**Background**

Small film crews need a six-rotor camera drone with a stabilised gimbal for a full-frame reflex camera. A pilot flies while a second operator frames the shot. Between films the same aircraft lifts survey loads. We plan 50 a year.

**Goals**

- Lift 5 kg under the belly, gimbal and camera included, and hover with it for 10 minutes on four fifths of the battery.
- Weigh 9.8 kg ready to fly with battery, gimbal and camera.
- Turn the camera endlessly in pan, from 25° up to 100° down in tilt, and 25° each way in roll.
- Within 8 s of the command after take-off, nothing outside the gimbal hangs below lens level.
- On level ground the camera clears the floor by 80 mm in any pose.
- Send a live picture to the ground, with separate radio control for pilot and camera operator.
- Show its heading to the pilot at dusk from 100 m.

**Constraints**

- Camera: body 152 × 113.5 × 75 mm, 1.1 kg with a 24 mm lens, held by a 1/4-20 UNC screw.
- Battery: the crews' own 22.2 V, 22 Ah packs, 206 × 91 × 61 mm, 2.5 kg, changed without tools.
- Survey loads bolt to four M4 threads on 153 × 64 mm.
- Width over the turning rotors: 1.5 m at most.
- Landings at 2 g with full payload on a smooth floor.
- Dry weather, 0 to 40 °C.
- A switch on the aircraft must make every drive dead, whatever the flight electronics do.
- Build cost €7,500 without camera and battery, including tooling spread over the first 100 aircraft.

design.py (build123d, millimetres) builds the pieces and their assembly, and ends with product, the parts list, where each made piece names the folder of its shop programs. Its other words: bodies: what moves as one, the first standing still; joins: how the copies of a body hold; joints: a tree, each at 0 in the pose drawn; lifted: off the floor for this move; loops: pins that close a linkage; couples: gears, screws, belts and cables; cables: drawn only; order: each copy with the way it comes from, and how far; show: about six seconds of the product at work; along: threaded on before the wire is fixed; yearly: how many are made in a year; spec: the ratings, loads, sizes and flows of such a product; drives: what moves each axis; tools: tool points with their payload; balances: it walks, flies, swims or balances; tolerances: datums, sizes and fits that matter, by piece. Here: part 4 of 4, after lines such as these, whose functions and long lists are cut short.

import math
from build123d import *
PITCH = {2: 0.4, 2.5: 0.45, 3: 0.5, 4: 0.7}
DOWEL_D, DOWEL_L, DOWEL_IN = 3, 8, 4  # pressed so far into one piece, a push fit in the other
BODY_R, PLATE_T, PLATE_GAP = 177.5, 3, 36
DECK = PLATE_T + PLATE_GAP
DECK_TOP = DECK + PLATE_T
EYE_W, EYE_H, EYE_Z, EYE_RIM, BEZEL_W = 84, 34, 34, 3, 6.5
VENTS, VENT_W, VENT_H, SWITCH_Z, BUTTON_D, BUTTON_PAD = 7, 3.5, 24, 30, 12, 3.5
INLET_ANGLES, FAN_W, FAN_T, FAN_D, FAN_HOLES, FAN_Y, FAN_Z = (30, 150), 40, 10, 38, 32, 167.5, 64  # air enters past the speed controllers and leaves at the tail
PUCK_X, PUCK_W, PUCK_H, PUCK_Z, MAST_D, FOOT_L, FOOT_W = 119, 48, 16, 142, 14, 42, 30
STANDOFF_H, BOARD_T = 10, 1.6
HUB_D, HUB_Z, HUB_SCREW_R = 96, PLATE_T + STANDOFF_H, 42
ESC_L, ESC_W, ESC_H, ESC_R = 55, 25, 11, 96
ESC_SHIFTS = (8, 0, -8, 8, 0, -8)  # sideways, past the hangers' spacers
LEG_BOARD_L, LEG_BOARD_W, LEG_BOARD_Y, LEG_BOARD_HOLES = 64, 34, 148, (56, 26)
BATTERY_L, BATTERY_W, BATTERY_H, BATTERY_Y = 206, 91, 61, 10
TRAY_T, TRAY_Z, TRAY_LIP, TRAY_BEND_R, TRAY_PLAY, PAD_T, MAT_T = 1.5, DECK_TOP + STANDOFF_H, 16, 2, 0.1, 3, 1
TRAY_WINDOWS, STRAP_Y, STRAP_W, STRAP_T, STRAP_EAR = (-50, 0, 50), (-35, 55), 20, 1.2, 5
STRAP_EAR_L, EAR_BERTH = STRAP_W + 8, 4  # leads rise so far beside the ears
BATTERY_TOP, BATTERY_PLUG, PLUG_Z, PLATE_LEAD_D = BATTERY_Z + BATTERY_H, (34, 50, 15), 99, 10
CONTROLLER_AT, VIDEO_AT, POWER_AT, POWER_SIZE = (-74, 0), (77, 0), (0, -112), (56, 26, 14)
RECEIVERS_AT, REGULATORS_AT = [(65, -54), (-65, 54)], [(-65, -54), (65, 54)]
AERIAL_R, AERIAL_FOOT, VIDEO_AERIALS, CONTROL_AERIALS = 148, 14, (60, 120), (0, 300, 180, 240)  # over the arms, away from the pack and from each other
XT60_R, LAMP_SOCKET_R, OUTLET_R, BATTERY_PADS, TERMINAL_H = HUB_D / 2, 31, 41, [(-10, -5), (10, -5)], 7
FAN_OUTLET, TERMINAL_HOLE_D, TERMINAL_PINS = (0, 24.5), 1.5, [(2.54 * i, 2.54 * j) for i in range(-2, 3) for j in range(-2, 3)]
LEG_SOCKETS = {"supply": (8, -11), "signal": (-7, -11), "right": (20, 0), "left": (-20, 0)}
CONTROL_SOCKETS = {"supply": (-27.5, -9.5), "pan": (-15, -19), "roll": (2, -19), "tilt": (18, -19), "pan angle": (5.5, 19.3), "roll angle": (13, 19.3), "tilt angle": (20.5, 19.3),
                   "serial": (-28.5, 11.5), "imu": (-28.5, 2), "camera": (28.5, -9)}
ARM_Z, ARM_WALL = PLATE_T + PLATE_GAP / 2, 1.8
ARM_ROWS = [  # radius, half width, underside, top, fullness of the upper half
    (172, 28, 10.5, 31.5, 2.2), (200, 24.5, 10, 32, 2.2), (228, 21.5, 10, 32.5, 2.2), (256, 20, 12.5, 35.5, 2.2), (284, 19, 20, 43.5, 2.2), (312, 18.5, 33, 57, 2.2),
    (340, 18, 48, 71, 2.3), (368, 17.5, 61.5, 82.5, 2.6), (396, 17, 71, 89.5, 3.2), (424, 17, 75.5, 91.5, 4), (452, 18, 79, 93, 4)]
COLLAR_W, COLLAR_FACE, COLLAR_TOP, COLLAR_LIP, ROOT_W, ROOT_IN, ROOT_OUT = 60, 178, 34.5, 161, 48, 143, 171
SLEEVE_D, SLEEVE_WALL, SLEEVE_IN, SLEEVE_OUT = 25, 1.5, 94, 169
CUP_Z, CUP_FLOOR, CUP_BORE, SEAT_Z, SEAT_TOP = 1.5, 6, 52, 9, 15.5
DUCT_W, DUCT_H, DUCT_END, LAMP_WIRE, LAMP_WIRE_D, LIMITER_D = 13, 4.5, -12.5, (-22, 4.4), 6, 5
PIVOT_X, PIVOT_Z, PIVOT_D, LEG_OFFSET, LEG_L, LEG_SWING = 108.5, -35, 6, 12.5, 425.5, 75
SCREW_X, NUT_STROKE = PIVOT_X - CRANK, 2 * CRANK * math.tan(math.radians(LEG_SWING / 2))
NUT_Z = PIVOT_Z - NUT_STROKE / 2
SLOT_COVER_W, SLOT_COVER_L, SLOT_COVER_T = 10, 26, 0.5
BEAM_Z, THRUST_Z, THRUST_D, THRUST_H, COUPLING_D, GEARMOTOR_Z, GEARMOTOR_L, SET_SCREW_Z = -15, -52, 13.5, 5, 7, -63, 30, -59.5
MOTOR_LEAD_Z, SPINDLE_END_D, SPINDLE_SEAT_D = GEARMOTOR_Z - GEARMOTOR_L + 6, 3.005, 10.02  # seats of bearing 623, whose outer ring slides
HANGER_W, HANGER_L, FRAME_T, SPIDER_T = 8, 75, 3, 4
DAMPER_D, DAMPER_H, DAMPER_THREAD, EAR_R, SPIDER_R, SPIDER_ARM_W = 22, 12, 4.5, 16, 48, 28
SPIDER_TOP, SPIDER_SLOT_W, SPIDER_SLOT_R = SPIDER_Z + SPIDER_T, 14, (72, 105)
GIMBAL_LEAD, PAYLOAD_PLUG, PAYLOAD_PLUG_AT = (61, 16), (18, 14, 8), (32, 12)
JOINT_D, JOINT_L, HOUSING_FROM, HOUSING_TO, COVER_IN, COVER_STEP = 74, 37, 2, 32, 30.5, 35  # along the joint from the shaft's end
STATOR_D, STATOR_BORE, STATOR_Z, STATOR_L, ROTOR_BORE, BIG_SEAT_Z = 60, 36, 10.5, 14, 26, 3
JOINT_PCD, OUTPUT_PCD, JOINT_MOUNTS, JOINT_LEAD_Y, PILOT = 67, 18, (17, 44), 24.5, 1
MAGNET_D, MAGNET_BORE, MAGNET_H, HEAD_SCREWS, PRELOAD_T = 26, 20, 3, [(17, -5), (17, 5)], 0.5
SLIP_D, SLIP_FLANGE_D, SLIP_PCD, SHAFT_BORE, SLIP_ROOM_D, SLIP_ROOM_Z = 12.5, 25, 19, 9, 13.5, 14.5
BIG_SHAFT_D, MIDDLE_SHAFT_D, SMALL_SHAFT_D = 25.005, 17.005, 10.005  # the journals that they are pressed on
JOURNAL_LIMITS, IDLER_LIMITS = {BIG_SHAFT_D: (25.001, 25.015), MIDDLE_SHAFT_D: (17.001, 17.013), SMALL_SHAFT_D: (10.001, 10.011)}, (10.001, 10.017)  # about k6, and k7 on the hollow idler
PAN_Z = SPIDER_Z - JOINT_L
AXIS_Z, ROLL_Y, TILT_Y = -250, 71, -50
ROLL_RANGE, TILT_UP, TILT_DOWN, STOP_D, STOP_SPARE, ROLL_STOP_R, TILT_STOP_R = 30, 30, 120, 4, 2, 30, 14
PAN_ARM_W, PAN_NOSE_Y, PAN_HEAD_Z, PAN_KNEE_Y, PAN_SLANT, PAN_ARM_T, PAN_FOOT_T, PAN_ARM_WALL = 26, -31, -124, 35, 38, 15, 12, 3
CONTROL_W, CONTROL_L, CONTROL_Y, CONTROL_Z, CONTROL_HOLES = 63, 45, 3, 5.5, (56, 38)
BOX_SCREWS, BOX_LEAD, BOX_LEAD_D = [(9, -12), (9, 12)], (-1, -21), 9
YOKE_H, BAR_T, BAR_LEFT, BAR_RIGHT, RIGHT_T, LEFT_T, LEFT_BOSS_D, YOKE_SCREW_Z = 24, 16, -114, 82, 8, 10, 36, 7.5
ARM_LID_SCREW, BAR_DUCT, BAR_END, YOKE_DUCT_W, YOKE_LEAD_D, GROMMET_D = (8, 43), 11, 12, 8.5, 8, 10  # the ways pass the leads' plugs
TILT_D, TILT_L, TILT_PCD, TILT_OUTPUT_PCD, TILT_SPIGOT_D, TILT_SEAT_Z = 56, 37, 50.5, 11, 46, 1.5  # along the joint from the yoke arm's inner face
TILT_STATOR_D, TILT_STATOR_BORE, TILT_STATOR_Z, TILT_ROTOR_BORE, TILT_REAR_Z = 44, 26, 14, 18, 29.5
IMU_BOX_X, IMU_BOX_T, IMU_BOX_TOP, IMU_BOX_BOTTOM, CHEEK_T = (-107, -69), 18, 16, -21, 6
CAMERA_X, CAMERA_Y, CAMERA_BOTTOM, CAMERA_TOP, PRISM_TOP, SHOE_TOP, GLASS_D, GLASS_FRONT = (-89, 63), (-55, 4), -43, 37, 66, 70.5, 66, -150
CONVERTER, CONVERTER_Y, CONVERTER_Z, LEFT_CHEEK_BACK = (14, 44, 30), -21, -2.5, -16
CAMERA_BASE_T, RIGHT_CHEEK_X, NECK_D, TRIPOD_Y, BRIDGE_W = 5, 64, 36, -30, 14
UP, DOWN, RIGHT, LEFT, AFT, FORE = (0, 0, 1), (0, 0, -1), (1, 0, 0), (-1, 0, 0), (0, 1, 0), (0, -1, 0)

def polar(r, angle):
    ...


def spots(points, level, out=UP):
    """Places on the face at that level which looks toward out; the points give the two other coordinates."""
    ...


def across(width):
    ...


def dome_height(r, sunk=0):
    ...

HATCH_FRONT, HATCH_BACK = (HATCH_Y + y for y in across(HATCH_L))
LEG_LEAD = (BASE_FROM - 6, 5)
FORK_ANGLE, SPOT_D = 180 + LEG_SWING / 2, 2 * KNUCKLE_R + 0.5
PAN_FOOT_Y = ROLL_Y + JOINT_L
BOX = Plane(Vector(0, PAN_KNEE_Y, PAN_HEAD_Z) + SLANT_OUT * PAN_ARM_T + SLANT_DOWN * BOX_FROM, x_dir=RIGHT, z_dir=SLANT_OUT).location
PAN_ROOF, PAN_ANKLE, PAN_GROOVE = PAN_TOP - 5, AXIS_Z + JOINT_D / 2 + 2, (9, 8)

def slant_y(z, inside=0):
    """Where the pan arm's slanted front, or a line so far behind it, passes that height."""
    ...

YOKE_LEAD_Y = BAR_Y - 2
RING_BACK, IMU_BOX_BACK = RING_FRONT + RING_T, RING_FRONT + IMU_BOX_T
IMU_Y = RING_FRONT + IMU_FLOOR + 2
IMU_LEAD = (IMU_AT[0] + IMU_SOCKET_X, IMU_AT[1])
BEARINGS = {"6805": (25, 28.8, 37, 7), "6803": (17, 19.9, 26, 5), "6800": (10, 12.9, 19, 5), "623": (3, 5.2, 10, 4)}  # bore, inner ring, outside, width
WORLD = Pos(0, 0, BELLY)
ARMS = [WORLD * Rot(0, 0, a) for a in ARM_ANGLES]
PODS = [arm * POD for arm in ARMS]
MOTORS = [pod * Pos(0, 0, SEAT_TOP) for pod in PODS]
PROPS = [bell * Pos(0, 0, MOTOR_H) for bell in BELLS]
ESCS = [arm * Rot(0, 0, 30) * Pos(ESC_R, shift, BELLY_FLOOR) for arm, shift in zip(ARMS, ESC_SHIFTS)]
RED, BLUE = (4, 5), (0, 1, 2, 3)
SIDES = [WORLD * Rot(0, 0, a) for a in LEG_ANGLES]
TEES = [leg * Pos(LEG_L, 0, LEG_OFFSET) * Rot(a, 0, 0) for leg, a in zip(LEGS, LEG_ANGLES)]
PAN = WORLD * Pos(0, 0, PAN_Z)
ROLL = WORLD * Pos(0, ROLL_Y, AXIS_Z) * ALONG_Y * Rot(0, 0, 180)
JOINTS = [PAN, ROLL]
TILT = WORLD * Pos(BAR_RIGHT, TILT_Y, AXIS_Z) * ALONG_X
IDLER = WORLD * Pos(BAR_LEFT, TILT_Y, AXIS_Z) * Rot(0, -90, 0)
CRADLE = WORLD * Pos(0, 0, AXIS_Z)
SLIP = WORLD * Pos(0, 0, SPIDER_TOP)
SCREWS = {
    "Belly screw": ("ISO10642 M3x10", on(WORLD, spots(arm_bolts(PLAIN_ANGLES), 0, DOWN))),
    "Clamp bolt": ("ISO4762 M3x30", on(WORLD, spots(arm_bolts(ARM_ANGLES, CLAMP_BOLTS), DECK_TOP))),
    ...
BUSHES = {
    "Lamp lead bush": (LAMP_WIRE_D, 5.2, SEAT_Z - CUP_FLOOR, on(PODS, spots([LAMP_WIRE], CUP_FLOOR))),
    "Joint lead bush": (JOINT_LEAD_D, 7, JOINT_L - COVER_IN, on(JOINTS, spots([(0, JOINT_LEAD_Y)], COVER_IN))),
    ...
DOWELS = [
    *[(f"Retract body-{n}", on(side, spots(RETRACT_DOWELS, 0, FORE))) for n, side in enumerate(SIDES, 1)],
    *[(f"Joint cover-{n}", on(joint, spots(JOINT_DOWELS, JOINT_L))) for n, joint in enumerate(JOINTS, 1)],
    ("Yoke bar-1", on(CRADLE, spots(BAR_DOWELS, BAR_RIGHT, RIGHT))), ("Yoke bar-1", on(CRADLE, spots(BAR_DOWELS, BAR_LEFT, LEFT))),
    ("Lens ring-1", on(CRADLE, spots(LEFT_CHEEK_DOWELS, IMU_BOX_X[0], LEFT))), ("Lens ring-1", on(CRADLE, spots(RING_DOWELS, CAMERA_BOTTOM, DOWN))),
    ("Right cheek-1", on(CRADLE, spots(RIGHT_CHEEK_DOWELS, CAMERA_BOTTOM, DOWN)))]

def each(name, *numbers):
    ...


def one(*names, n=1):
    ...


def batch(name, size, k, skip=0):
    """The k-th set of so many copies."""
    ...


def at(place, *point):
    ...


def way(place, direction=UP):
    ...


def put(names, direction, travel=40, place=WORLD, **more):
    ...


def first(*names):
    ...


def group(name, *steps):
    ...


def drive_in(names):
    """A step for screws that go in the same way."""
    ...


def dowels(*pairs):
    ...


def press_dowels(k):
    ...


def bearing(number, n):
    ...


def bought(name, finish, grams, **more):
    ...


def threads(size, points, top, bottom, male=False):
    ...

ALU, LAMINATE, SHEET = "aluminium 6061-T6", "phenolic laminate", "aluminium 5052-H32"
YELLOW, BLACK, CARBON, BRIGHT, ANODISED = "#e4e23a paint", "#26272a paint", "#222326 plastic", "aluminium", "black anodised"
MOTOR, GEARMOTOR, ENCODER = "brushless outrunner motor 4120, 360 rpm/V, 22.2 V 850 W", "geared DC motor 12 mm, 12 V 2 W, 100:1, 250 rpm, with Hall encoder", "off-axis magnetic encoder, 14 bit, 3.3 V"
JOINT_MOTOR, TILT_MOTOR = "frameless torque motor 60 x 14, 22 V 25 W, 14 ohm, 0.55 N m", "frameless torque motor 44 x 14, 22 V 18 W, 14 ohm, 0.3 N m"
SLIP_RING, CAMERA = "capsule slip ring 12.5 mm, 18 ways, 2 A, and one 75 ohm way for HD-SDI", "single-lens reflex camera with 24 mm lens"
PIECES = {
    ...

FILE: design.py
    "Root pillar": bought("hexagon standoff M3 x 36, female", BRIGHT, 1.9, material=ALU, threads=threads(3, [(0, 0)], 0, PLATE_GAP)),
    "Spacer": bought("round spacer 6 x 3.2 x 36", BRIGHT, 2, material=ALU),
    "Pivot pin": bought("hardened dowel pin ISO 8734 6 x 20", "steel", 4.4, material="bearing steel 100Cr6"),
    "Dowel": {"bought": f"ISO2338 {DOWEL_D}x{DOWEL_L}"},
    "Pivot washer": {"bought": "DIN137 M6"},
    "Slot cover": bought(f"self-adhesive polycarbonate plate {SLOT_COVER_W} x {SLOT_COVER_L} x {SLOT_COVER_T}", "black plastic", 0.2, material="PC"),
    "Roll stop": {"bought": "ISO2338 4x10"},
    "Tilt stop": {"bought": "ISO2338 4x8"},
    "Gearmotor": bought(GEARMOTOR, "steel", 12),
    "Gearmotor shaft": bought(GEARMOTOR, "steel", 1),
    "Damper": bought("silicone bobbin mount 22 x 12, M3 female both ends", "dark grey rubber", 7, material="silicone",
                     threads=threads(3, [(0, 0)], 0, DAMPER_THREAD) + threads(3, [(0, 0)], DAMPER_H, DAMPER_H - DAMPER_THREAD)),
    "Slip ring": bought(SLIP_RING, "black plastic", 10),
    "Slip ring rotor": bought(SLIP_RING, "black plastic", 2),
    "Joint stator": bought(JOINT_MOTOR, "copper", 115),
    "Joint rotor": bought(JOINT_MOTOR, "steel", 38),
    "Tilt stator": bought(TILT_MOTOR, "copper", 62),
    "Tilt rotor": bought(TILT_MOTOR, "steel", 20),
    **{f"Bearing {n} {side}": {"bought": f"BEARING {n}"} for n in BEARINGS for side in ("inner", "outer")},
    "Joint wave washer": bought("wave spring washer for a 26 mm bearing, 1.5 high free", "steel", 0.5, material="spring steel", flexible=True),
    "Tilt wave washer": bought("wave spring washer for a 19 mm bearing, 1.2 high free", "steel", 0.3, material="spring steel", flexible=True),
    "Encoder magnet": bought("ring magnet 26 x 20 x 3, magnetised across", "nickel", 5),
    "Encoder head": bought(ENCODER, "green", 1),
    "Camera": bought(CAMERA, "#1e1f21 plastic", 810, threads=[{"male": False, "d": 6.35, "pitch": 1.27, "from": [0, TRIPOD_Y, CAMERA_BOTTOM], "to": [0, TRIPOD_Y, CAMERA_BOTTOM + 7]}]),
    "Camera lens": bought(CAMERA, "#1e1f21 plastic", 265, material="PC"),
    "Front glass": bought(CAMERA, "#3c6a48 plastic", 15, material="glass"),
    "Camera screw": bought("camera screw 1/4-20 UNC x 10", "blackened steel", 5, threads=[{"male": True, "d": 6.35, "pitch": 1.27, "from": [0, 0, 0], "to": [0, 0, -10]}]),
    "Grommet": bought(f"rubber grommet for a {GROMMET_D} mm hole in 1 mm sheet", "black rubber", 0.2, material="rubber EPDM", flexible=True),
    **{name: bought(f"nylon cable bush {d} x {bore} x {length:g}", "black plastic", 0.1, material="PA6") for name, (d, bore, length, _) in BUSHES.items()},
    **{name: {"bought": standard, "finish": "stainless steel" if name in ("Hub screw", "Blade screw") else "blackened steel"} for name, (standard, _) in SCREWS.items()},
}
for name, piece in PIECES.items():
    if "bought" not in piece:
        piece.setdefault("folder", name.lower().replace(" ", "_"))

HANDS = ("right", "left")
LENSES = [f"Blue lens-{BLUE.index(k) + 1}" if k in BLUE else f"Red lens-{RED.index(k) + 1}" for k in range(6)]
POD_NAMES = [f"Motor pod-{BLUE.index(k) + 1}" if k in BLUE else f"Front motor pod-{RED.index(k) + 1}" for k in range(6)]
BLADE_PAIRS = [batch("Right blade" if k % 2 else "Left blade", 2, k // 2) for k in range(6)]
AERIALS = batch("Control antenna", 4, 0) + batch("Video antenna", 2, 0)
BODIES = {
    "frame": ["Belly plate-1"],
    **{f"rotor {k + 1}": one("Motor can", "Motor bell", "Hub base", "Hub cap", n=k + 1) + BLADE_PAIRS[k] + batch("Hub screw", 2, k) + batch("Blade screw", 2, k)
       + batch("Blade shim", 4, k) + batch("Blade wave washer", 2, k) for k in range(6)},
    **{f"{hand} leg": one("Knuckle", "Pivot pin", "Leg tube", "Tee", "Tee screw", "Lock nut", "Tee pin", "Skid", n=k + 1) + batch("Skid sleeve", 2, k) + batch("Pivot washer", 2, k) for k, hand in enumerate(HANDS)},
    **{f"{hand} nut": one("Barrel nut", n=k + 1) for k, hand in enumerate(HANDS)},
    **{f"{hand} screw": one("Lead screw", "Set screw", "Gearmotor shaft", "Bearing 623 inner", n=k + 1) for k, hand in enumerate(HANDS)},
    "pan arm": one("Joint shaft", "Joint rotor", "Bearing 6805 inner", "Bearing 6803 inner", "Encoder magnet", "Encoder shield", "Slip ring rotor", "Pan arm", "Pan arm lid", "Control box", "Control lid", "Gimbal board")
    + one("Joint housing", "Joint cover", "Joint stator", "Bearing 6805 outer", "Bearing 6803 outer", "Joint wave washer", "Encoder head", n=2) + batch("Output screw", 4, 0) + batch("Joint screw", 4, 1)
    + batch("Encoder screw", 2, 1) + batch("Roll mount screw", 4, 0) + batch("Box screw", 2, 0) + batch("Box lid screw", 4, 0) + each("Lid screw", 1, 2, 3) + each("Roll stop", 1, 2) + ["Joint lead bush-2", "Shaft lead bush-1"]
    + dowels(3),
    "yoke": one("Joint shaft", "Joint rotor", "Bearing 6805 inner", "Bearing 6803 inner", "Encoder magnet", "Encoder shield", n=2) + batch("Output screw", 4, 1) + each("Lid screw", 4, 5, 6, 7) + dowels(4, 5)
    + one("Yoke bar", "Yoke bar lid", "Right yoke arm", "Right yoke lid", "Left yoke arm", "Left yoke lid", "Tilt housing", "Tilt stator", "Tilt wave washer") + each("Bearing 6800 outer", 1, 2)
    + one("Bearing 6803 outer", "Encoder head", n=3) + batch("Encoder screw", 2, 2) + batch("Yoke screw", 4, 0) + batch("Tilt screw", 4, 0) + each("Yoke lead bush", 1, 2) + each("Bar lead bush", 1, 2) + ["Shaft lead bush-2"],
    "cradle": one("Tilt shaft", "Tilt rotor", "Right cheek", "Left cheek", "Tilt stop", "Camera base", "Lens ring", "IMU board", "IMU lid", "Bridge", "Camera", "Camera lens", "Front glass", "Camera screw")
    + one("Bearing 6803 inner", "Encoder magnet", n=3) + each("Bearing 6800 inner", 1, 2) + batch("Neck screw", 4, 0) + batch("Cradle screw", 4, 0) + each("Cheek screw", 1, 2)
    + each("Bridge screw", 1, 2) + each("IMU screw", 1, 2) + each("Lid screw", 8, 9) + one("Cheek lead bush", "Grommet", "Video converter") + dowels(6, 7, 8),
}

JOINS = [
    *[[insert, "Shell-1", "press"] for insert in batch("Insert", 13, 0)],  # knurled, and melted in with a hot tip
    *[[nut, "Belly plate-1", "press"] for nut in each("Panel nut", 1, 2)],
    [*one("Battery handle", "Battery"), "glue"], [*one("Plug pad", "Battery"), "glue"], [*one("Battery plug", "Plug pad"), "glue"],  # the pad's halves part to unplug the pack
    [*one("Payload plug", "Gimbal plate"), "glue"],  # only its socket half is stuck down
    ["Antenna foot-1", "Shell-1", "glue"], ["Satellite antenna-1", "Antenna foot-1", "glue"],  # the antenna, like the units on the top plate, sits on a foam adhesive pad
    [*one("Headlight bezel", "Headlight lens"), "glue"], [*one("Video converter", "Left cheek"), "glue"],
    *[[dowel, piece, "press"] for k, (piece, _) in enumerate(DOWELS) for dowel in dowels(k)],
    *[[unit, "Belly plate-1", "glue"] for unit in batch("Speed controller", 6, 0)],  # on heat-conducting tape
    *[[unit, "Top plate-1", "glue"] for unit in one("Flight controller", "Video transmitter", "Power module", "Avionics regulator", "Leg regulator") + each("Receiver", 1, 2) + AERIALS],
    *[[pad, "Battery tray-1", "glue"] for pad in ("Battery pad-1", *each("Battery buffer", 1, 2))], [*one("Battery mat", "Battery pad"), "glue"],
    *[[strap, held, "tie"] for strap in each("Battery strap", 1, 2) for held in one("Battery", "Battery tray")],  # they stay in the tray's slots, and close over the pack by hook and loop
    *[join for n in range(1, 7) for join in ([*one("Arm sleeve", "Arm root", n=n), "glue"], [*one("Arm top", "Arm bottom", n=n), "glue"],
                                              [*one("Lens O-ring", "Lamp cup", n=n), "press"], [LENSES[n - 1], f"Lens O-ring-{n}", "press"])],
    *[[spacer, POD_NAMES[k], "glue"] for k in range(6) for spacer in batch("Motor spacer", 4, k)],
    *[[end, half, "glue"] for n in range(1, 7) for end in (f"Arm root-{n}", POD_NAMES[n - 1]) for half in one("Arm top", "Arm bottom", n=n)],
    *[join for n in (1, 2) for join in (
        [f"Pivot bush-{2 * n - 1}", f"Retract body-{n}", "press"], [f"Pivot bush-{2 * n}", f"Retract cover-{n}", "press"], [*one("Pivot pin", "Knuckle", n=n), "press"],
        [f"Slot cover-{2 * n - 1}", f"Retract body-{n}", "glue"], [f"Slot cover-{2 * n}", f"Retract cover-{n}", "glue"],
        [*one("Bearing 623 inner", "Lead screw", n=n), "press"],
        [*one("Leg tube", "Knuckle", n=n), "glue"], [*one("Tee", "Leg tube", n=n), "clamp"], [*one("Tee pin", "Leg tube", n=n), "press"], [*one("Skid", "Tee", n=n), "glue"],
        *[[sleeve, f"Skid-{n}", "glue"] for sleeve in batch("Skid sleeve", 2, n - 1)],
        [*one("Joint stator", "Joint housing", n=n), "glue"], [*one("Joint rotor", "Joint shaft", n=n), "glue"], *[[*one(disc, "Joint shaft", n=n), "glue"] for disc in ("Encoder magnet", "Encoder shield")],
        [*one("Bearing 6805 outer", "Joint housing", n=n), "glue"], [*one("Bearing 6805 inner", "Joint shaft", n=n), "press"], [*one("Bearing 6803 inner", "Joint shaft", n=n), "press"],
        [*one("Bearing 6803 outer", "Joint cover", n=n), "glue"], [f"Roll stop-{n}", "Joint housing-2", "press"])],  # retaining compound sets while the wave washer preloads the pair
    ["Bearing 6800 outer-1", "Tilt housing-1", "glue"],
    *[[f"{kind} lead bush-{n}", wall, "glue"] for kind, walls in {
        "Lamp": batch("Lamp cup", 6, 0), "Joint": each("Joint cover", 1, 2), "Shaft": one("Pan arm", "Yoke bar"), "Yoke": one("Right yoke arm", "Left yoke arm"), "Cheek": one("Left cheek"),
        "Bar": 2 * one("Yoke bar"), "Sleeve": batch("Arm sleeve", 6, 0), "Plate": 3 * one("Belly plate") + one("Gimbal plate")}.items() for n, wall in enumerate(walls, 1)],
    [*one("Grommet", "IMU lid"), "snap"],
    ["Slip ring rotor-1", "Joint shaft-1", "glue"],  # a bead of silicone, which peels off
    ["Tilt stator-1", "Tilt housing-1", "glue"], ["Tilt rotor-1", "Tilt shaft-1", "glue"], ["Encoder magnet-3", "Tilt shaft-1", "glue"],
    ["Bearing 6803 outer-3", "Right yoke arm-1", "glue"], ["Bearing 6803 inner-3", "Tilt shaft-1", "press"], ["Bearing 6800 inner-1", "Tilt shaft-1", "press"],
    ["Bearing 6800 outer-2", "Left yoke arm-1", "glue"], ["Bearing 6800 inner-2", "Left cheek-1", "press"], ["Tilt stop-1", "Left cheek-1", "press"],
]


def arm_steps(k):
    n, pod = k + 1, PODS[k]
    motor = one("Motor base", "Motor stator", "Motor can", "Motor bell", n=n) + batch("Motor bearing", 3, k)
    return group(f"arm {n}", first(f"Arm bottom-{n}"), put([f"Arm root-{n}", POD_NAMES[k]], UP, 20), put(f"Arm top-{n}", UP, 20), put(f"Arm sleeve-{n}", LEFT, 30, ARMS[k]),
                 put(f"Sleeve lead bush-{n}", LEFT, 10, ARMS[k]), put(batch("Root pillar", 2, k), UP), put(batch("Motor spacer", 4, k), UP, 12, pod), put(motor, UP, 20, pod),
                 put(f"Lamp cup-{n}", DOWN, 20, pod), drive_in(batch("Motor screw", 4, k)), put(f"Lens O-ring-{n}", DOWN, 10, pod),
                 put(f"Lamp lead bush-{n}", DOWN, 12, pod), put(f"Lamp board-{n}", DOWN, 15, pod), drive_in(batch("Lamp screw", 2, k)), put(LENSES[k], DOWN, 15, pod))


def propeller_steps(k):
    n, prop = k + 1, PROPS[k]
    return [group(f"propeller {n}", first(f"Hub base-{n}"), put(batch("Blade shim", 2, 2 * k), UP, 15, prop), put(BLADE_PAIRS[k], UP, 15, prop), put(batch("Blade shim", 2, 2 * k + 1), UP, 15, prop),
                  put(batch("Blade wave washer", 2, k), UP, 15, prop), put(f"Hub cap-{n}", UP, 15, prop), drive_in(batch("Blade screw", 2, k))),
            put(f"@propeller {n}", UP, 20, prop), drive_in(batch("Hub screw", 2, k))]


def leg_steps(k):
    n, side, hand = k + 1, SIDES[k], HANDS[k]
    opening = (*polar(1, LEG_SWING / 2)[:1], 0, polar(1, LEG_SWING / 2)[1])
    sleeves = batch("Skid sleeve", 2, k)
    return [
        group(f"{hand} knuckle", first(f"Knuckle-{n}"), put(f"Pivot pin-{n}", FORE, 20, side), put(f"Pivot washer-{2 * n - 1}", AFT, 8, side), put(f"Pivot washer-{2 * n}", FORE, 8, side)),
        group(f"{hand} works", first(f"Lead screw-{n}"), put(f"Barrel nut-{n}", UP, 50), put(bearing("623", n), UP, 10), put(f"Thrust bush-{n}", DOWN, 20), put(one("Gearmotor", "Gearmotor shaft", n=n), DOWN, 15),
              drive_in(one("Set screw", n=n)), put(f"@{hand} knuckle", opening, 20, side)),
        group(f"{hand} cover", first(f"Retract cover-{n}"), put(f"Pivot bush-{2 * n}", AFT, 12, side)),
        group(f"{hand} skid", first(f"Tee-{n}"), put(f"Skid-{n}", FORE, 260, TEES[k]), put(sleeves[0], FORE, 70, TEES[k]), put(sleeves[1], AFT, 70, TEES[k])),
        group(f"{hand} leg", first(f"Retract body-{n}"), put(f"Pivot bush-{2 * n - 1}", FORE, 12, side), press_dowels(k), put(f"@{hand} works", FORE, 30, side), put(f"@{hand} cover", FORE, 30, side),
              drive_in(batch("Retract screw", 4, k)), put(f"Slot cover-{2 * n - 1}", AFT, 10, side), put(f"Slot cover-{2 * n}", FORE, 10, side), put(f"Leg base-{n}", UP, 10), drive_in(batch("Leg base screw", 4, k)), put(f"Leg tube-{n}", RIGHT, 35, side),
              put(f"@{hand} skid", RIGHT, 60, side), drive_in(one("Tee screw", n=n)), put(f"Lock nut-{n}", DOWN, 15, TEES[k]), put(f"Tee pin-{n}", UP, 30))]


def joint_steps(k, name):
    n, joint = k + 1, JOINTS[k]
    return [
        group(f"{name} shaft", first(f"Joint shaft-{n}"), put(f"Joint rotor-{n}", UP, 30, joint), put(f"Encoder shield-{n}", UP, 15, joint), put(f"Encoder magnet-{n}", UP, 15, joint),
              put(bearing("6803", n), UP, 12, joint)),
        group(f"{name} cover", first(f"Joint cover-{n}"), press_dowels(2 + k), put(f"Joint lead bush-{n}", UP, 12, joint), put(f"Joint wave washer-{n}", DOWN, 12, joint), put(f"Encoder head-{n}", DOWN, 10, joint),
              drive_in(batch("Encoder screw", 2, k))),
        group(f"{name} joint", first(f"Joint housing-{n}"), put(bearing("6805", n), UP, 35, joint), put(f"Joint stator-{n}", UP, 25, joint), put(f"@{name} shaft", UP, 35, joint),
              put(f"@{name} cover", UP, 15, joint), drive_in(batch("Joint screw", 4, k)))]


ORDER = [
    *[arm_steps(k) for k in range(6)], *leg_steps(0), *leg_steps(1), *joint_steps(0, "pan"), *joint_steps(1, "roll"),
    group("tilt shaft", first("Tilt shaft-1"), put("Tilt rotor-1", RIGHT, 25), put(bearing("6800", 1), RIGHT, 10), put("Encoder magnet-3", LEFT, 15)),
    group("tilt housing", first("Tilt housing-1"), put("Tilt wave washer-1", LEFT, 35), put("Tilt stator-1", LEFT, 25)),
    group("right cheek", first("Right cheek-1"), press_dowels(8)),
    group("tilt joint", first("Right yoke arm-1"), put("Yoke lead bush-1", LEFT, 6), put(bearing("6803", 3), RIGHT, 12), put("Encoder head-3", RIGHT, 10), drive_in(batch("Encoder screw", 2, 2)), put("@tilt shaft", RIGHT, 20),
          put("@tilt housing", RIGHT, 35), drive_in(batch("Tilt screw", 4, 0)), put("Right yoke lid-1", RIGHT, 10), drive_in(["Lid screw-6"]), put("@right cheek", LEFT, 15), drive_in(batch("Neck screw", 4, 0))),
    group("left cheek", first("Left cheek-1"), put(one("Tilt stop", "Cheek lead bush"), LEFT, 15), put(bearing("6800", 2), LEFT, 10), put("Video converter-1", RIGHT, 10)),
    group("lens ring", first("Lens ring-1"), press_dowels(6), press_dowels(7), put("IMU board-1", AFT, 20), drive_in(each("IMU screw", 1, 2)), put("IMU lid-1", AFT, 10), drive_in(each("Lid screw", 8, 9)), put("Grommet-1", AFT, 6), put("@left cheek", LEFT, 15),
          drive_in(each("Cheek screw", 1, 2)), put("Camera base-1", DOWN, 15), drive_in(each("Cradle screw", 1, 2)), put(one("Camera", "Camera lens", "Front glass"), AFT, 140),
          put("Camera screw-1", DOWN, 15), put("Bridge-1", UP, 30), drive_in(each("Bridge screw", 1, 2))),
    group("left yoke arm", first("Left yoke arm-1"), put("Yoke lead bush-2", RIGHT, 6), put("Left yoke lid-1", LEFT, 10), drive_in(["Lid screw-7"])),
    group("yoke bar", first("Yoke bar-1"), put("Bar lead bush-1", RIGHT, 15), put("Bar lead bush-2", LEFT, 15), press_dowels(4), press_dowels(5)),
    group("yoke", first("@roll joint"), put(each("Roll stop", 1, 2), FORE, 10), put("@yoke bar", FORE, 15), put("Shaft lead bush-2", FORE, 20), drive_in(batch("Output screw", 4, 1)), put("Yoke bar lid-1", FORE, 10),
          drive_in(each("Lid screw", 4, 5)), put("@tilt joint", RIGHT, 40), drive_in(each("Yoke screw", 1, 2)), put("@lens ring", DOWN, 130), drive_in(each("Cradle screw", 3, 4)),
          put("@left yoke arm", LEFT, 15), drive_in(each("Yoke screw", 3, 4))),
    group("pan arm", first("Pan arm-1"), put("Shaft lead bush-1", UP, 8)),
    group("gimbal", first("@pan joint"), put("@pan arm", DOWN, 15), drive_in(batch("Output screw", 4, 0)), put("Gimbal plate-1", UP, 10), drive_in(batch("Pan mount screw", 4, 0)),
          put(["Plate lead bush-4", "Payload plug-1"], UP, 10), put(one("Slip ring", "Slip ring rotor"), UP, 40), drive_in(each("Slip ring screw", 1, 2)), put(batch("Damper", 4, 0), DOWN, 15), drive_in(batch("Upper damper screw", 4, 0)),
          put("Damper frame-1", AFT, 230), drive_in(batch("Lower damper screw", 4, 0)), put("Pan arm lid-1", LEFT, 10), drive_in(each("Lid screw", 1, 2, 3)), put("@yoke", FORE, 30),
          drive_in(batch("Roll mount screw", 4, 0)), put("Control box-1", UP, 20, BOX), drive_in(each("Box screw", 1, 2)), put("Gimbal board-1", UP, 20, BOX), put("Control lid-1", UP, 20, BOX),
          drive_in(batch("Box lid screw", 4, 0))),
    group("deck", first("Top plate-1"), put(batch("Standoff", 4, 0, 7), UP, 15), drive_in(batch("Tray post screw", 4, 0))),
    group("reflector", first("Reflector-1"), put("Lamp board-7", AFT, 10), drive_in(each("Headlamp screw", 1, 2))),
    group("shell", first("Shell-1"), put(batch("Insert", 12, 0), DOWN, 10), put("Insert-13", UP, 25), put("Headlight lens-1", AFT, 30), put("@reflector", AFT, 30),
          drive_in(each("Reflector screw", 1, 2)), put("Headlight bezel-1", FORE, 10), put("Arming button-1", AFT, 25), put("Button nut-1", FORE, 20), put("Fan-1", FORE, 20), drive_in(batch("Fan screw", 4, 0)),
          put("Antenna foot-1", UP, 25), put("Satellite antenna-1", UP, 10)),
    group("pack", first(*one("Battery", "Battery handle")), put("Plug pad-1", LEFT, 10)),
    first("Belly plate-1"), put(batch("Standoff", 7, 0), UP, 15), drive_in(batch("Post screw", 7, 0)), put(each("Panel nut", 1, 2), UP, 12),
    put(each("Plate lead bush", 1, 2, 3), UP, 10), put("Belly panel-1", DOWN, 10), drive_in(each("Panel screw", 1, 2)),
    put(one("Power hub", "Leg board"), UP, 15), drive_in(batch("Board screw", 7, 0)), put(batch("Speed controller", 6, 0), UP, 20), put(batch("Clamp saddle", 6, 0), UP, 20),
    *[put(f"@arm {n}", UP, 45) for n in range(1, 7)], drive_in(batch("Belly screw", 16, 0)), *[put(f"@{hand} leg", DOWN, 20) for hand in HANDS], drive_in(batch("Leg bolt", 8, 0)),
    put(batch("Clamp cap", 6, 0), UP, 20), put(batch("Spacer", 4, 0), UP, 40), put("@deck", UP, 20), drive_in(batch("Clamp bolt", 12, 0)), drive_in(batch("Root screw", 12, 0)),
    put(batch("Hanger", 4, 0), DOWN, 15), drive_in(batch("Hanger bolt", 4, 0)),
    put(one("Flight controller", "Video transmitter", "Power module", "Avionics regulator", "Leg regulator") + each("Receiver", 1, 2) + AERIALS, UP, 25),
    put("Battery tray-1", UP, 20), {"put": each("Battery strap", 1, 2), "in_place": "threaded"}, drive_in(batch("Tray screw", 4, 0)), put(["Battery pad-1", *each("Battery buffer", 1, 2)], UP, 20), put("Battery mat-1", UP, 20),
    put("@shell", UP, 90), drive_in(batch("Shell screw", 12, 0)),
    put("@gimbal", DOWN, 60), drive_in(batch("Payload screw", 4, 0)), put("@pack", UP, 110), put("Battery plug-1", UP, 80),
    {"put": ["Hatch-1"], "turn": {"at": at(WORLD, 0, HATCH_FRONT, dome_height(HATCH_FRONT)), "axis": RIGHT, "angle": 4}, "path": [[0, 4.5, 2.2], [0, 0, 40]]}, put("Hatch screw-1", UP, 20),
    *[step for k in range(6) for step in propeller_steps(k)],
]

RED_WIRE, BLACK_WIRE, GREY_WIRE = "red rubber", "black rubber", "grey rubber"
HUB_TOP, UNDER_TRAY, RISER_X = HUB_Z + BOARD_T, DECK_TOP + 4.5, BATTERY_W / 2 + STRAP_EAR + 2
PHASE_LANES, LAMP_LANE = (-4.8, -1.7, 1.4), LAMP_WIRE[1]


def via(place, *points, body="frame"):
    return [(body, Vector(at(place, *p))) for p in points]


def cable(d, finish, *stretches):
    points = [p for stretch in stretches for p in stretch]
    legs = [(b[1] - a[1]).normalized() for a, b in zip(points, points[1:])]
    ways = [(a + b).normalized() for a, b in zip([legs[0], *legs], [*legs, legs[-1]])]
    return {"d": d, "finish": finish, "through": [[body, list(p), [round(v, 4) for v in w]] for (body, p), w in zip(points, ways)]}


def pair(d, *stretches, twist=0):
    """Plus and minus side by side, turned by so many degrees from point to point."""
    through, side = cable(d, RED_WIRE, *stretches)["through"], Vector(0.3, 0.5, 0.8)
    cores = ([], [])
    for body, point, heading in through:
        side = (side - Vector(heading) * side.dot(Vector(heading))).normalized()
        for core, hand in zip(cores, (1, -1)):
            core.append([body, [round(v, 3) for v in Vector(point) + side * hand * d / 2], heading])
        side = side.rotate(Axis((0, 0, 0), heading), twist)
    return [{"d": d, "finish": finish, "through": core} for finish, core in zip((RED_WIRE, BLACK_WIRE), cores)]


def servo_lead(*points):
    """Minus, plus and signal in a flat band."""
    return [cable(1.1, finish, via(WORLD * Pos(1.1 * lane, 0, 0), *points)) for lane, finish in zip((-1, 0, 1), (BLACK_WIRE, RED_WIRE, GREY_WIRE))]


def along_arm(k, lane):
    """From the mouth of the arm's sleeve to the duct under its motor."""
    return via(ARMS[k], (SLEEVE_IN - 8, lane, ARM_Z), (ROOT_IN, lane, ARM_Z), *[(r, lane, (low + high) / 2) for r, _, low, high, _ in ARM_ROWS[1:-2]]) + via(PODS[k], (-48, lane, 10.2), (-34, lane, SEAT_Z + 2.2))


def to_socket(x, y, z):
    """Out from under the battery tray, up beside the cut edges of its ears and down into a socket on the top plate."""
    side, ear = math.copysign(1, x), min(STRAP_Y, key=lambda strap: abs(strap - y))
    lane = ear + math.copysign(max(abs(y - ear), STRAP_EAR_L / 2 + EAR_BERTH), y - ear)
    return via(WORLD, (side * (RISER_X - 8), lane, UNDER_TRAY - 1), (side * RISER_X, lane, UNDER_TRAY + 6), (side * (RISER_X + 0.5), lane, z + 3), ((side * RISER_X + x) / 2, (lane + y) / 2, z + 9),
               (x, y, z + 4), (x, y, z))


def from_hub(angle, r, lane=0):
    """Up out of one of the hub's outlets and through the top plate's opening."""
    return via(WORLD * Rot(0, 0, angle), (r, lane, HUB_TOP + 7), (r - 2, lane, HUB_TOP + 14), (26, lane, DECK - 2), (22, lane, DECK_TOP + 1))


def in_box(socket):
    """From a socket of the gimbal board, over its parts and round its edge into the pan arm's duct."""
    x, y = CONTROL_SOCKETS[socket]
    top = CONTROL_Z + BOARD_T
    over = [(x * 0.95, CONTROL_Y + y - 3, top + 7), (x * 0.7, BOX_LEAD[1] + 6, top + 7.5)] * (y > -15)
    return via(WORLD * BOX, (x, CONTROL_Y + y, top + 4), *over, (x * 0.5, BOX_LEAD[1] - 1, top + 5), (x * 0.15, BOX_LEAD[1] - 2, CONTROL_Z - 1), (*BOX_LEAD, -1), body="pan arm")


def slant(x, *heights):
    return via(WORLD, *[(x, slant_y(z, PAN_ARM_T / 2), z) for z in heights], body="pan arm")


def to_slip_rotor(x):
    return slant(x, -158, -132) + via(WORLD, (x, 28, -115), (x, 12, -114), (x, 2.5, -110), (x, 0, PAN_ROOF + 2), (x, 0, PAN_Z + 9), body="pan arm")


def to_foot(x):
    return slant(x, -185, -203) + via(WORLD, (x, PAN_FOOT_Y + 6, AXIS_Z + 35), (x, PAN_FOOT_Y + 5, AXIS_Z + 29), body="pan arm")


def through_roll(lane):
    return (to_foot(lane) + via(ROLL, (-lane, 9, JOINT_L + 4.5), (-lane, 1.5, JOINT_L - 1), (-lane, 0, JOINT_L - 12), body="pan arm") + via(ROLL, (-lane, 0, 8), (-lane, 0, -2), body="yoke"))


def to_left_cheek(lane):
    return (through_roll(lane - 1.5) + via(CRADLE, (-9, YOKE_LEAD_Y, 0), (-25, YOKE_LEAD_Y, lane), (BAR_LEFT + 4, YOKE_LEAD_Y, lane), body="yoke")
            + via(IDLER, (lane, YOKE_LEAD_Y - TILT_Y - 2, 3), (lane, 105, 6), (lane, 30, 6), (lane, 10, 8.2), (lane, 2, 7.4), body="yoke") + via(IDLER, (lane, 0, 2), (lane, 0, -CHEEK_T - 2), body="cradle"))


def to_tilt_motor(lane):
    return (through_roll(lane + 1.5) + via(CRADLE, (9, YOKE_LEAD_Y, 0), (25, YOKE_LEAD_Y, lane), (BAR_RIGHT - 4, YOKE_LEAD_Y, lane), body="yoke")
            + via(TILT, (-lane, YOKE_LEAD_Y - TILT_Y - 2, 2.5), (-lane, 105, 5), (-lane, 28, 4.4), (-lane, 20, 5.5), body="yoke"))


CONTROLLER_TOP, VIDEO_TOP, REGULATOR_TOP, RECEIVER_TOP = (DECK_TOP + h for h in (17, 21, 11, 10))
FC_X, VIDEO_X, REGULATOR_X, POWER_TOP = CONTROLLER_AT[0], VIDEO_AT[0], REGULATORS_AT[1][0], DECK_TOP + POWER_SIZE[2] + 3
REAR_PORT = (FC_X + 12, 24, CONTROLLER_TOP)
LEG_PORTS = {name: (x, LEG_BOARD_Y + y, HUB_TOP + 5) for name, (x, y) in LEG_SOCKETS.items()}
PLUG_X, PAYLOAD_PLUG_Z, TERMINAL_TOP = -BATTERY_W / 2 - PAD_T - BATTERY_PLUG[2] / 2, SPIDER_TOP + PAYLOAD_PLUG[2] / 2, HUB_TOP + TERMINAL_H
PLUG_ENDS, PAYLOAD_PLUG_ENDS = [BATTERY_Y + y for y in across(BATTERY_PLUG[1])], [PAYLOAD_PLUG_AT[0] + x for x in across(PAYLOAD_PLUG[0])]
CONVERTER_ENDS = [CONVERTER_Y + y for y in across(CONVERTER[1])]

TO_HEAD = [(1.7, JOINT_LEAD_Y - 1, COVER_IN + 1), (5, 21, COVER_IN - 2), (13, 14, COVER_IN - 2), (HEAD_SCREWS[1][0], 7.5, COVER_IN - 1.5)]


def to_payload_plug(lane):
    """Down through the belly, with a slack loop across the dampers."""
    x, y = GIMBAL_LEAD
    return via(WORLD, *[(x, y + lane, z) for z in (12, -5, -32)], (x + 2, y + lane, -46), (54, PAYLOAD_PLUG_AT[1] + lane, PAYLOAD_PLUG_Z + 1), (PAYLOAD_PLUG_ENDS[1], PAYLOAD_PLUG_AT[1] + lane, PAYLOAD_PLUG_Z))


def to_slip_ring(lane):
    return via(WORLD, (PAYLOAD_PLUG_ENDS[0], PAYLOAD_PLUG_AT[1] + lane, PAYLOAD_PLUG_Z), (15, 9.5 + lane, PAYLOAD_PLUG_Z), (*polar(SLIP_D / 2, 35 + 9 * lane), PAYLOAD_PLUG_Z))


def to_aerial(angle, *points):
    """Along the top plate and out over the arm."""
    return via(WORLD, *points) + via(WORLD * Rot(0, 0, angle), (AERIAL_R - 28, 0, DECK_TOP + 3), (AERIAL_R - AERIAL_FOOT / 2, 0, DECK_TOP + 2))


def to_leg_motor(k, lane):
    s = (1, -1)[k]
    return (via(WORLD, LEG_PORTS[HANDS[k]], *[(x * s, y, z - lane) for x, y, z in ((20, 142, 27), (20, 126, 22), (19, 100, 7), (22, 64, 7), (43, 38, 7), (56, 10, 9))])
            + via(SIDES[k], *[(x - lane, y, z) for x, y, z in ((72, 5, 12), (*LEG_LEAD, 6), (*LEG_LEAD, -2), (83, 6, -15), (86, 6.7, -62), (SCREW_X - 9, 6.7, MOTOR_LEAD_Z + 13.5),
                                                              (SCREW_X - 4, 6.7, MOTOR_LEAD_Z + 6), (SCREW_X, 5.5, MOTOR_LEAD_Z))]))


# Rails
#   22.2 V  battery, 8 AWG, twisted and on the side away from the compass -> anti-spark plug -> power module, 300 A: fuse, Hall sensor and main switch -> the hub's two 250 A terminals:
#           85 A in hover with 5 kg, 222 A for seconds at full thrust
#           hub XT60 -> 14 AWG -> speed controller, 40 A -> bullet plugs -> three 14 AWG phases in each arm -> rotor motor, 37 A peak, which warms them by 1 K a second
#           hub, a fuse to each branch: 2 A -> avionics regulator, 0.7 A;  1 A -> video transmitter, 0.3 A;  3 A -> leg regulator, 0.6 A;  1 A -> lamp converter, 0.3 A;
#           4 A -> payload plug -> two ways of the slip ring to a pole -> gimbal board, whose shunt and comparator hold it to 3 A -> video converter, 0.1 A
#   12 V    hub converter, 0.5 A -> six pod lamps, the headlight and the fan
#   12 V    leg regulator, 3 A -> leg board, two bridges limited to 0.43 A -> leg motors; their Hall encoders return in a lead of their own, and a shunt tells when a leg is at its end
#   5 V     avionics regulator, 3 A, and as a second feed the power module's outlet, which lies ahead of its switch -> flight controller -> the pilot's receiver, satellite antenna, signal leads of the speed controllers and the leg board;
#           video transmitter -> the camera operator's receiver
#   3.3 V   leg board -> its controller and the Hall encoders;  gimbal board -> three encoder heads and the inertial board; its three bridges, 2.5 A, give pan (back up through the slip ring), roll and tilt 1.6 A at most
# Video: camera, on its own cell -> HDMI lead -> converter -> coaxial lead through all three joints -> slip ring -> payload plug -> video transmitter, which also brings the gimbal its commands.
# Stop: the latching button at the tail works the power module's main switch, which cuts the hub and with it every drive, whatever the flight controller does; the hatch is shut with the drives dead.
#       The radio's motor cut shuts off the speed controllers through the flight controller.
# Heat: the speed controllers lose 40 to 55 W in hover, which the belly plate (1.5 W/K) and the fan's air (2 W/K) take: they stay within 40 K of the air outside.
CABLES = [
    *pair(6, via(WORLD, (-26, 104, BATTERY_TOP), (-29, 94, 126), (-39, 76, 127), (-52, 60, 119), (PLUG_X, 49, 105), (PLUG_X, PLUG_ENDS[1], PLUG_Z)), twist=36),
    *pair(6, via(WORLD, *[(PLUG_X, y, PLUG_Z) for y in (PLUG_ENDS[0], -35, -55, -75)], (-53, -96, 98), (-40, -112, 96), (-20, -117, 90), (-4, -114, 76), (*POWER_AT, POWER_TOP)), twist=60),
    *[cable(6, colour, via(WORLD, *[(math.copysign(3, x), along, UNDER_TRAY) for along in (POWER_AT[1] + POWER_SIZE[1] / 2, -70, -42)], (x / 2, y - 16, 42), (x, y - 2, 31), (x, y, TERMINAL_TOP)))
      for (x, y), colour in zip(BATTERY_PADS, (RED_WIRE, BLACK_WIRE))],
    *[cable(3.2, colour, via(arm * Rot(0, 0, 30), (XT60_R - 14, lane, HUB_TOP + 4), (XT60_R + 16, lane + shift / 3, HUB_TOP + 4)), via(esc, (-17, lane, ESC_H)))
      for arm, esc, shift in zip(ARMS, ESCS, ESC_SHIFTS) for lane, colour in ((-3.6, RED_WIRE), (3.6, BLACK_WIRE))],
    *[cable(3, colour, via(ESCS[k], (23, -lane, ESC_H), (20, -lane, ESC_H + 8), (6, -lane, ESC_H + 14), (-16, -lane, ESC_H + 14)), via(ARMS[k], (59 + lane, 24, 27), (68 + lane, 5 + lane, 24)),
            along_arm(k, lane), via(PODS[k], (-23, lane, SEAT_Z + 2), (-16, lane, SEAT_TOP - 1), (-14.5, lane, SEAT_TOP + 8.5)))
      for k in range(6) for lane, colour in zip(PHASE_LANES, (RED_WIRE, "yellow rubber", BLACK_WIRE))],
    *[core for k in range(6) for core in pair(1.2, via(ARMS[k], (LAMP_SOCKET_R, 0, HUB_TOP + 4), (LAMP_SOCKET_R + 5, 3, HUB_TOP + 14), (58, 0, 30)), along_arm(k, LAMP_LANE),
            via(PODS[k], (-26, LAMP_LANE, SEAT_Z + 1.8), (*LAMP_WIRE, SEAT_Z - 1.5), (-21.4, 3.8, CUP_FLOOR - 1.8), (-17.5, 0.5, CUP_FLOOR - 3)))],
    *pair(1.2, via(WORLD, (*polar(OUTLET_R, 240), HUB_TOP + 4), (-20, -46, HUB_TOP + 12), (-19, -80, 22), (-19, -120, 12), (-6, -144, 6), (0, -153.5, 9), (0, -155, EYE_Z - 16))),
    *[cable(1.4, GREY_WIRE, via(ESCS[k], (-23, 9, ESC_H), (-26, 9, ESC_H + 10)), via(ARMS[k] * Rot(0, 0, 30), (52, 10, 35), (32, 5, 36.5), (22, 2, DECK_TOP + 1)),
            via(WORLD, (-28, 1.5 * k - 16, UNDER_TRAY)), to_socket(FC_X + 13 - 2 * k, -24, CONTROLLER_TOP)) for k in range(6)],
    *pair(1.5, from_hub(120, OUTLET_R, 2.5), via(WORLD, (-24, -5, UNDER_TRAY), (-33, -36, UNDER_TRAY)), to_socket(-REGULATOR_X, -45, REGULATOR_TOP)),
    *pair(1.5, from_hub(120, OUTLET_R, -2.5), via(WORLD, (5, 30, UNDER_TRAY), (30, 43, UNDER_TRAY)), to_socket(REGULATOR_X, 45, REGULATOR_TOP)),
    *pair(1.5, from_hub(0, OUTLET_R, -2.5), via(WORLD, (28, -16, UNDER_TRAY)), to_socket(VIDEO_X - 11, -24, VIDEO_TOP)),
    *pair(1.5, via(WORLD, (-REGULATOR_X, -63, REGULATOR_TOP), (-69, -60, REGULATOR_TOP + 10), (-78, -40, CONTROLLER_TOP + 10), (-80, -26, CONTROLLER_TOP + 6), (-80, -24, CONTROLLER_TOP))),
    *servo_lead((*RECEIVERS_AT[1], RECEIVER_TOP), (-69, 50, RECEIVER_TOP + 10), (-78, 34, CONTROLLER_TOP + 10), (-80, 25, CONTROLLER_TOP + 6), (-80, 24, CONTROLLER_TOP)),
    *servo_lead((*RECEIVERS_AT[0], RECEIVER_TOP), (69, -50, RECEIVER_TOP + 12), (78, -34, VIDEO_TOP + 10), (80, -25, VIDEO_TOP + 6), (80, -24, VIDEO_TOP)),
    cable(2.4, GREY_WIRE, via(WORLD, (-POWER_SIZE[0] / 2, POWER_AT[1], 51), (-44, -107, 53), (-80, -74, 57), (-89, -40, CONTROLLER_TOP + 9), (-86, -26, CONTROLLER_TOP + 6), (-86, -24, CONTROLLER_TOP))),
    cable(2, BLACK_WIRE, via(WORLD, (PUCK_X, 0, PUCK_Z), (PUCK_X, 0, 118), (104, 14, 95), (64, 33, 72), (RISER_X + 1, 35, 54), (40, 35, UNDER_TRAY), (0, 38, UNDER_TRAY), (-30, 27, UNDER_TRAY)), to_socket(*REAR_PORT)),
    *pair(1.3, via(WORLD, (0, BODY_R - 19, SWITCH_Z), (6, 146, 37), (12, 126, 45), (15, 100, UNDER_TRAY), (16, 66, UNDER_TRAY), (16, -66, UNDER_TRAY), (16, POWER_AT[1] + POWER_SIZE[1] / 2, UNDER_TRAY))),
    *pair(1.1, via(WORLD, (*FAN_OUTLET, HUB_TOP + 4), (-2, 27, HUB_TOP + 14), (-8, 40, DECK + 2), (-11, 62, UNDER_TRAY), (-12, 112, UNDER_TRAY), (-11, 140, UNDER_TRAY), (-10, FAN_Y - FAN_T, FAN_Z - FAN_W / 2 + 1.5))),
    *[cable(1.2, BLACK_WIRE, lead) for lead in (
        to_aerial(CONTROL_AERIALS[0], (REGULATOR_X + 10, -50, DECK_TOP + 4), (98, -38, DECK_TOP + 3), (109, -14, DECK_TOP + 3)),
        to_aerial(CONTROL_AERIALS[1], (REGULATOR_X - 4, -69, DECK_TOP + 4), (54, -86, DECK_TOP + 3)),
        to_aerial(CONTROL_AERIALS[2], (-REGULATOR_X - 10, 50, DECK_TOP + 4), (-98, 38, DECK_TOP + 3), (-109, 14, DECK_TOP + 3)),
        to_aerial(CONTROL_AERIALS[3], (-REGULATOR_X - 10, 46, DECK_TOP + 4), (-96, 33, DECK_TOP + 5), (-97, -30, DECK_TOP + 3), (-81, -71, DECK_TOP + 3), (-56, -86, DECK_TOP + 7)),
        to_aerial(VIDEO_AERIALS[0], (88, 29, DECK_TOP + 6), (84, 62, DECK_TOP + 3), (58, 86, DECK_TOP + 7)),
        to_aerial(VIDEO_AERIALS[1], (82, 29, DECK_TOP + 6), (79, 66, DECK_TOP + 3), (50, 86, DECK_TOP + 7), (25, 90, DECK_TOP + 8), (-25, 90, DECK_TOP + 8), (-50, 92, DECK_TOP + 4)))],
    *pair(1.1, via(WORLD, LEG_PORTS["signal"], (-7, 133, 29), (-4, 114, 34), (-3, 103, 41), (-6, 90, UNDER_TRAY), (-22, 38, UNDER_TRAY)), to_socket(-70, 24, CONTROLLER_TOP)),
    *pair(1.5, via(WORLD, LEG_PORTS["supply"], (8, 133, 29), (4, 114, 34), (3, 103, 41), (8, 90, UNDER_TRAY), (28, 67, UNDER_TRAY)), to_socket(REGULATOR_X, 63, REGULATOR_TOP)),
    *[lead for k in (0, 1) for lead in (*pair(1.2, to_leg_motor(k, -0.5)), cable(1.4, GREY_WIRE, to_leg_motor(k, 1.1)))],
    *pair(1.6, via(WORLD, (OUTLET_R, 2.5, HUB_TOP + 7), (46, 6, HUB_TOP + 16), (58, 13, 26)), to_payload_plug(-1.2)),
    cable(2, GREY_WIRE, to_socket(VIDEO_X - 11, 24, VIDEO_TOP)[::-1], via(WORLD, (28, 14, UNDER_TRAY - 2), (28, 10, 37), (44, 11, 34), (58, 16, 28)), to_payload_plug(1.6)),
    *pair(1.6, to_slip_ring(-1.2)),
    cable(2, GREY_WIRE, to_slip_ring(1.6)),
    cable(2, BLACK_WIRE, via(SLIP, (-1, SLIP_D / 2, 3.8), (-1, 17, 4.5), (-1, JOINT_LEAD_Y, -1)), via(PAN, (-1, JOINT_LEAD_Y, COVER_IN), (0, JOINT_LEAD_Y, STATOR_Z + STATOR_L))),
    cable(1.2, GREY_WIRE, via(SLIP, (1.7, SLIP_D / 2, 3.8), (1.7, 17, 4.5), (1.7, JOINT_LEAD_Y, -1)), via(PAN, *TO_HEAD)),
    cable(2, BLACK_WIRE, in_box("pan"), to_slip_rotor(1.6)),
    cable(1.2, GREY_WIRE, in_box("pan angle"), to_slip_rotor(2.4)),
    cable(1.2, GREY_WIRE, in_box("serial"), to_slip_rotor(0.6)),
    *pair(1.3, in_box("supply"), to_slip_rotor(-1.6)),
    cable(2, BLACK_WIRE, in_box("roll"), to_foot(1.5), via(ROLL, (-1, JOINT_LEAD_Y, JOINT_L + 1), (-1, JOINT_LEAD_Y, COVER_IN), (0, JOINT_LEAD_Y, STATOR_Z + STATOR_L), body="pan arm")),
    cable(1.2, GREY_WIRE, in_box("roll angle"), to_foot(-1.5), via(ROLL, (1.5, JOINT_LEAD_Y, JOINT_L + 1), *TO_HEAD, body="pan arm")),
    cable(1.8, BLACK_WIRE, in_box("tilt"), to_tilt_motor(1.2), via(TILT, (-1, 18, 10), (-1, 18, TILT_STATOR_Z), body="yoke")),
    cable(1.2, GREY_WIRE, in_box("tilt angle"), to_tilt_motor(-0.4), via(TILT, (3, 17.5, 9), (11, 14, 10), (HEAD_SCREWS[1][0], 7.5, 8), body="yoke")),
    cable(1.4, GREY_WIRE, in_box("imu"), to_left_cheek(-1.3), via(CRADLE, (-97, TILT_Y - 2, -2), (-93, IMU_BOX_BACK + 4, IMU_LEAD[1]), (IMU_LEAD[0], IMU_Y + BOARD_T + 4, IMU_LEAD[1]), body="cradle")),
    cable(1.4, BLACK_WIRE, in_box("camera"), to_left_cheek(0), via(CRADLE, (-99, TILT_Y, -4), (-97, TILT_Y + 2, -8), (-97, CONVERTER_ENDS[0], -10), body="cradle")),
    cable(1.2, BLACK_WIRE, to_slip_rotor(0)[::-1], to_left_cheek(1.2), via(CRADLE, (-99, TILT_Y, 3), (-97, TILT_Y + 2, 6), (-97, CONVERTER_ENDS[0], 8), body="cradle")),
    *[cable(d, BLACK_WIRE, via(CRADLE, (-100, CONVERTER_ENDS[1], z), (-97, 8, z), (-82, 13, z), (-50, 9, -30 + z / 3), (0, 8, -32 + z / 3), (52, 8, -28 + z / 3), (68, -2, z - 12), (69, -16, z - 8), (CAMERA_X[1], -22, z - 8), body="cradle"))
      for d, z in ((2.6, -10), (1.2, -2))],  # HDMI, and the shutter's lead, which the converter loops through
]


def journal(d, place, limits=None):
    """A bearing's journal about the z axis of a place, held between its limits."""
    return {"at": at(place, d / 2, 0, 0), "size": [round(limit - d, 3) for limit in limits or JOURNAL_LIMITS[d]]}


TOLERANCES = {
    "Joint shaft": {"features": [journal(BIG_SHAFT_D, Pos(Z=BIG_SEAT_Z + 2)), journal(MIDDLE_SHAFT_D, Pos(Z=COVER_IN + 2))]},
    "Tilt shaft": {"features": [journal(MIDDLE_SHAFT_D, Pos(Z=TILT_SEAT_Z + 2)), journal(SMALL_SHAFT_D, Pos(Z=TILT_REAR_Z + 2))]},
    "Left cheek": {"features": [journal(SMALL_SHAFT_D, *spots([(TILT_Y, 0)], IMU_BOX_X[0] - CHEEK_T - 2, LEFT), IDLER_LIMITS)]},
}

product = {
    "name": "Hexacopter camera drone with three-axis gimbal",
    "yearly": 50,
    "pieces": PIECES,
    "bodies": BODIES,
    "joins": JOINS,
    "tolerances": TOLERANCES,
    "joints": [
        *[{"name": f"rotor {k + 1}", "type": "hinge", "on": "frame", "moves": f"rotor {k + 1}", "at": at(motor, 0, 0, 15), "axis": way(motor, DOWN if k % 2 else UP)} for k, motor in enumerate(MOTORS)],
        *[joint for hand, side in zip(HANDS, SIDES) for joint in (
            {"name": f"{hand} leg", "type": "hinge", "on": "frame", "moves": f"{hand} leg", "at": at(side, PIVOT_X, 0, PIVOT_Z), "axis": way(side, AFT), "range": [0, LEG_SWING], "lifted": True},
            {"name": f"{hand} nut", "type": "slide", "on": "frame", "moves": f"{hand} nut", "at": at(side, SCREW_X, 0, NUT_Z), "axis": UP, "range": [0, NUT_STROKE]},
            {"name": f"{hand} screw", "type": "hinge", "on": "frame", "moves": f"{hand} screw", "at": at(side, SCREW_X, 0, THRUST_Z), "axis": UP})],
        {"name": "pan", "type": "hinge", "on": "frame", "moves": "pan arm", "at": at(PAN, 0, 0, 15), "axis": UP},
        {"name": "roll", "type": "hinge", "on": "pan arm", "moves": "yoke", "at": at(ROLL, 0, 0, 15), "axis": AFT, "range": [-ROLL_RANGE, ROLL_RANGE]},
        {"name": "tilt", "type": "hinge", "on": "yoke", "moves": "cradle", "at": at(TILT, 0, 0, 15), "axis": RIGHT, "range": [-TILT_UP, TILT_DOWN]}],
    "loops": [{"between": [f"{hand} leg", f"{hand} nut"], "type": "slot", "at": at(side, SCREW_X, 0, NUT_Z), "axis": way(side, AFT),
               "along": way(side * Rot(0, -FORK_ANGLE, 0), RIGHT)} for hand, side in zip(HANDS, SIDES)],
    "couples": [{"follows": f"{hand} screw", "drive": f"{hand} nut", "ratio": -360 / PITCH[4], "between": one("Lead screw", "Barrel nut", n=k + 1)} for k, hand in enumerate(HANDS)],
    "drives": [
        *[{"joint": f"rotor {n}", "by": one("Motor stator", "Motor can", n=n), "rated": 0.5, "peak": 0.9, "speed": 42000} for n in range(1, 7)],
        *[{"joint": f"{hand} leg", "by": one("Gearmotor", "Gearmotor shaft", n=k + 1), "rated": 1.5, "peak": 1.7, "speed": 13} for k, hand in enumerate(HANDS)],  # peak at mid-stroke: 0.07 N m at 0.43 A, through the screw (25% efficient) and the crank
        {"joint": "pan", "by": one("Joint stator", "Joint rotor"), "rated": 0.55, "peak": 0.65, "speed": 90},
        {"joint": "roll", "by": one("Joint stator", "Joint rotor", n=2), "rated": 0.55, "peak": 0.65, "speed": 60},
        {"joint": "tilt", "by": one("Tilt stator", "Tilt rotor"), "rated": 0.3, "peak": 0.4, "speed": 90}],
    "tools": [{"on": "Damper frame-1", "at": at(WORLD, 0, 0, -HANGER_L), "payload_kg": 5}],  # the 5 kg hang on the four hangers, and gimbal and camera are 3.4 kg of them
    "balances": True,
    "cables": CABLES,
    "order": ORDER,
    "show": [{"light": True, "seconds": 0.4}] + [
        {"move": {**{f"rotor {n}": 900 * (step + 1) for n in range(1, 7)}, **move}, "seconds": 1.3, "steady": True} for step, move in enumerate((
            {"right leg": LEG_SWING, "left leg": LEG_SWING}, {"right leg": 0, "left leg": 0, "tilt": 35}, {"pan": 120, "tilt": 90, "roll": 20}, {"pan": 270, "tilt": -20, "roll": -20}, {"pan": 360, "tilt": 0, "roll": 0}))],
    "spec": {"grams": 9800,
             "volts": 22.2, "mates": [["Camera screw-1", "1/4-20"]],
             "loads": [{"on": "Motor base-1", "newtons": 43, "way": way(MOTORS[0]), "at": at(MOTORS[0], 0, 0, 0)}, {"joint": "right leg", "newton_metres": 15}]},
}
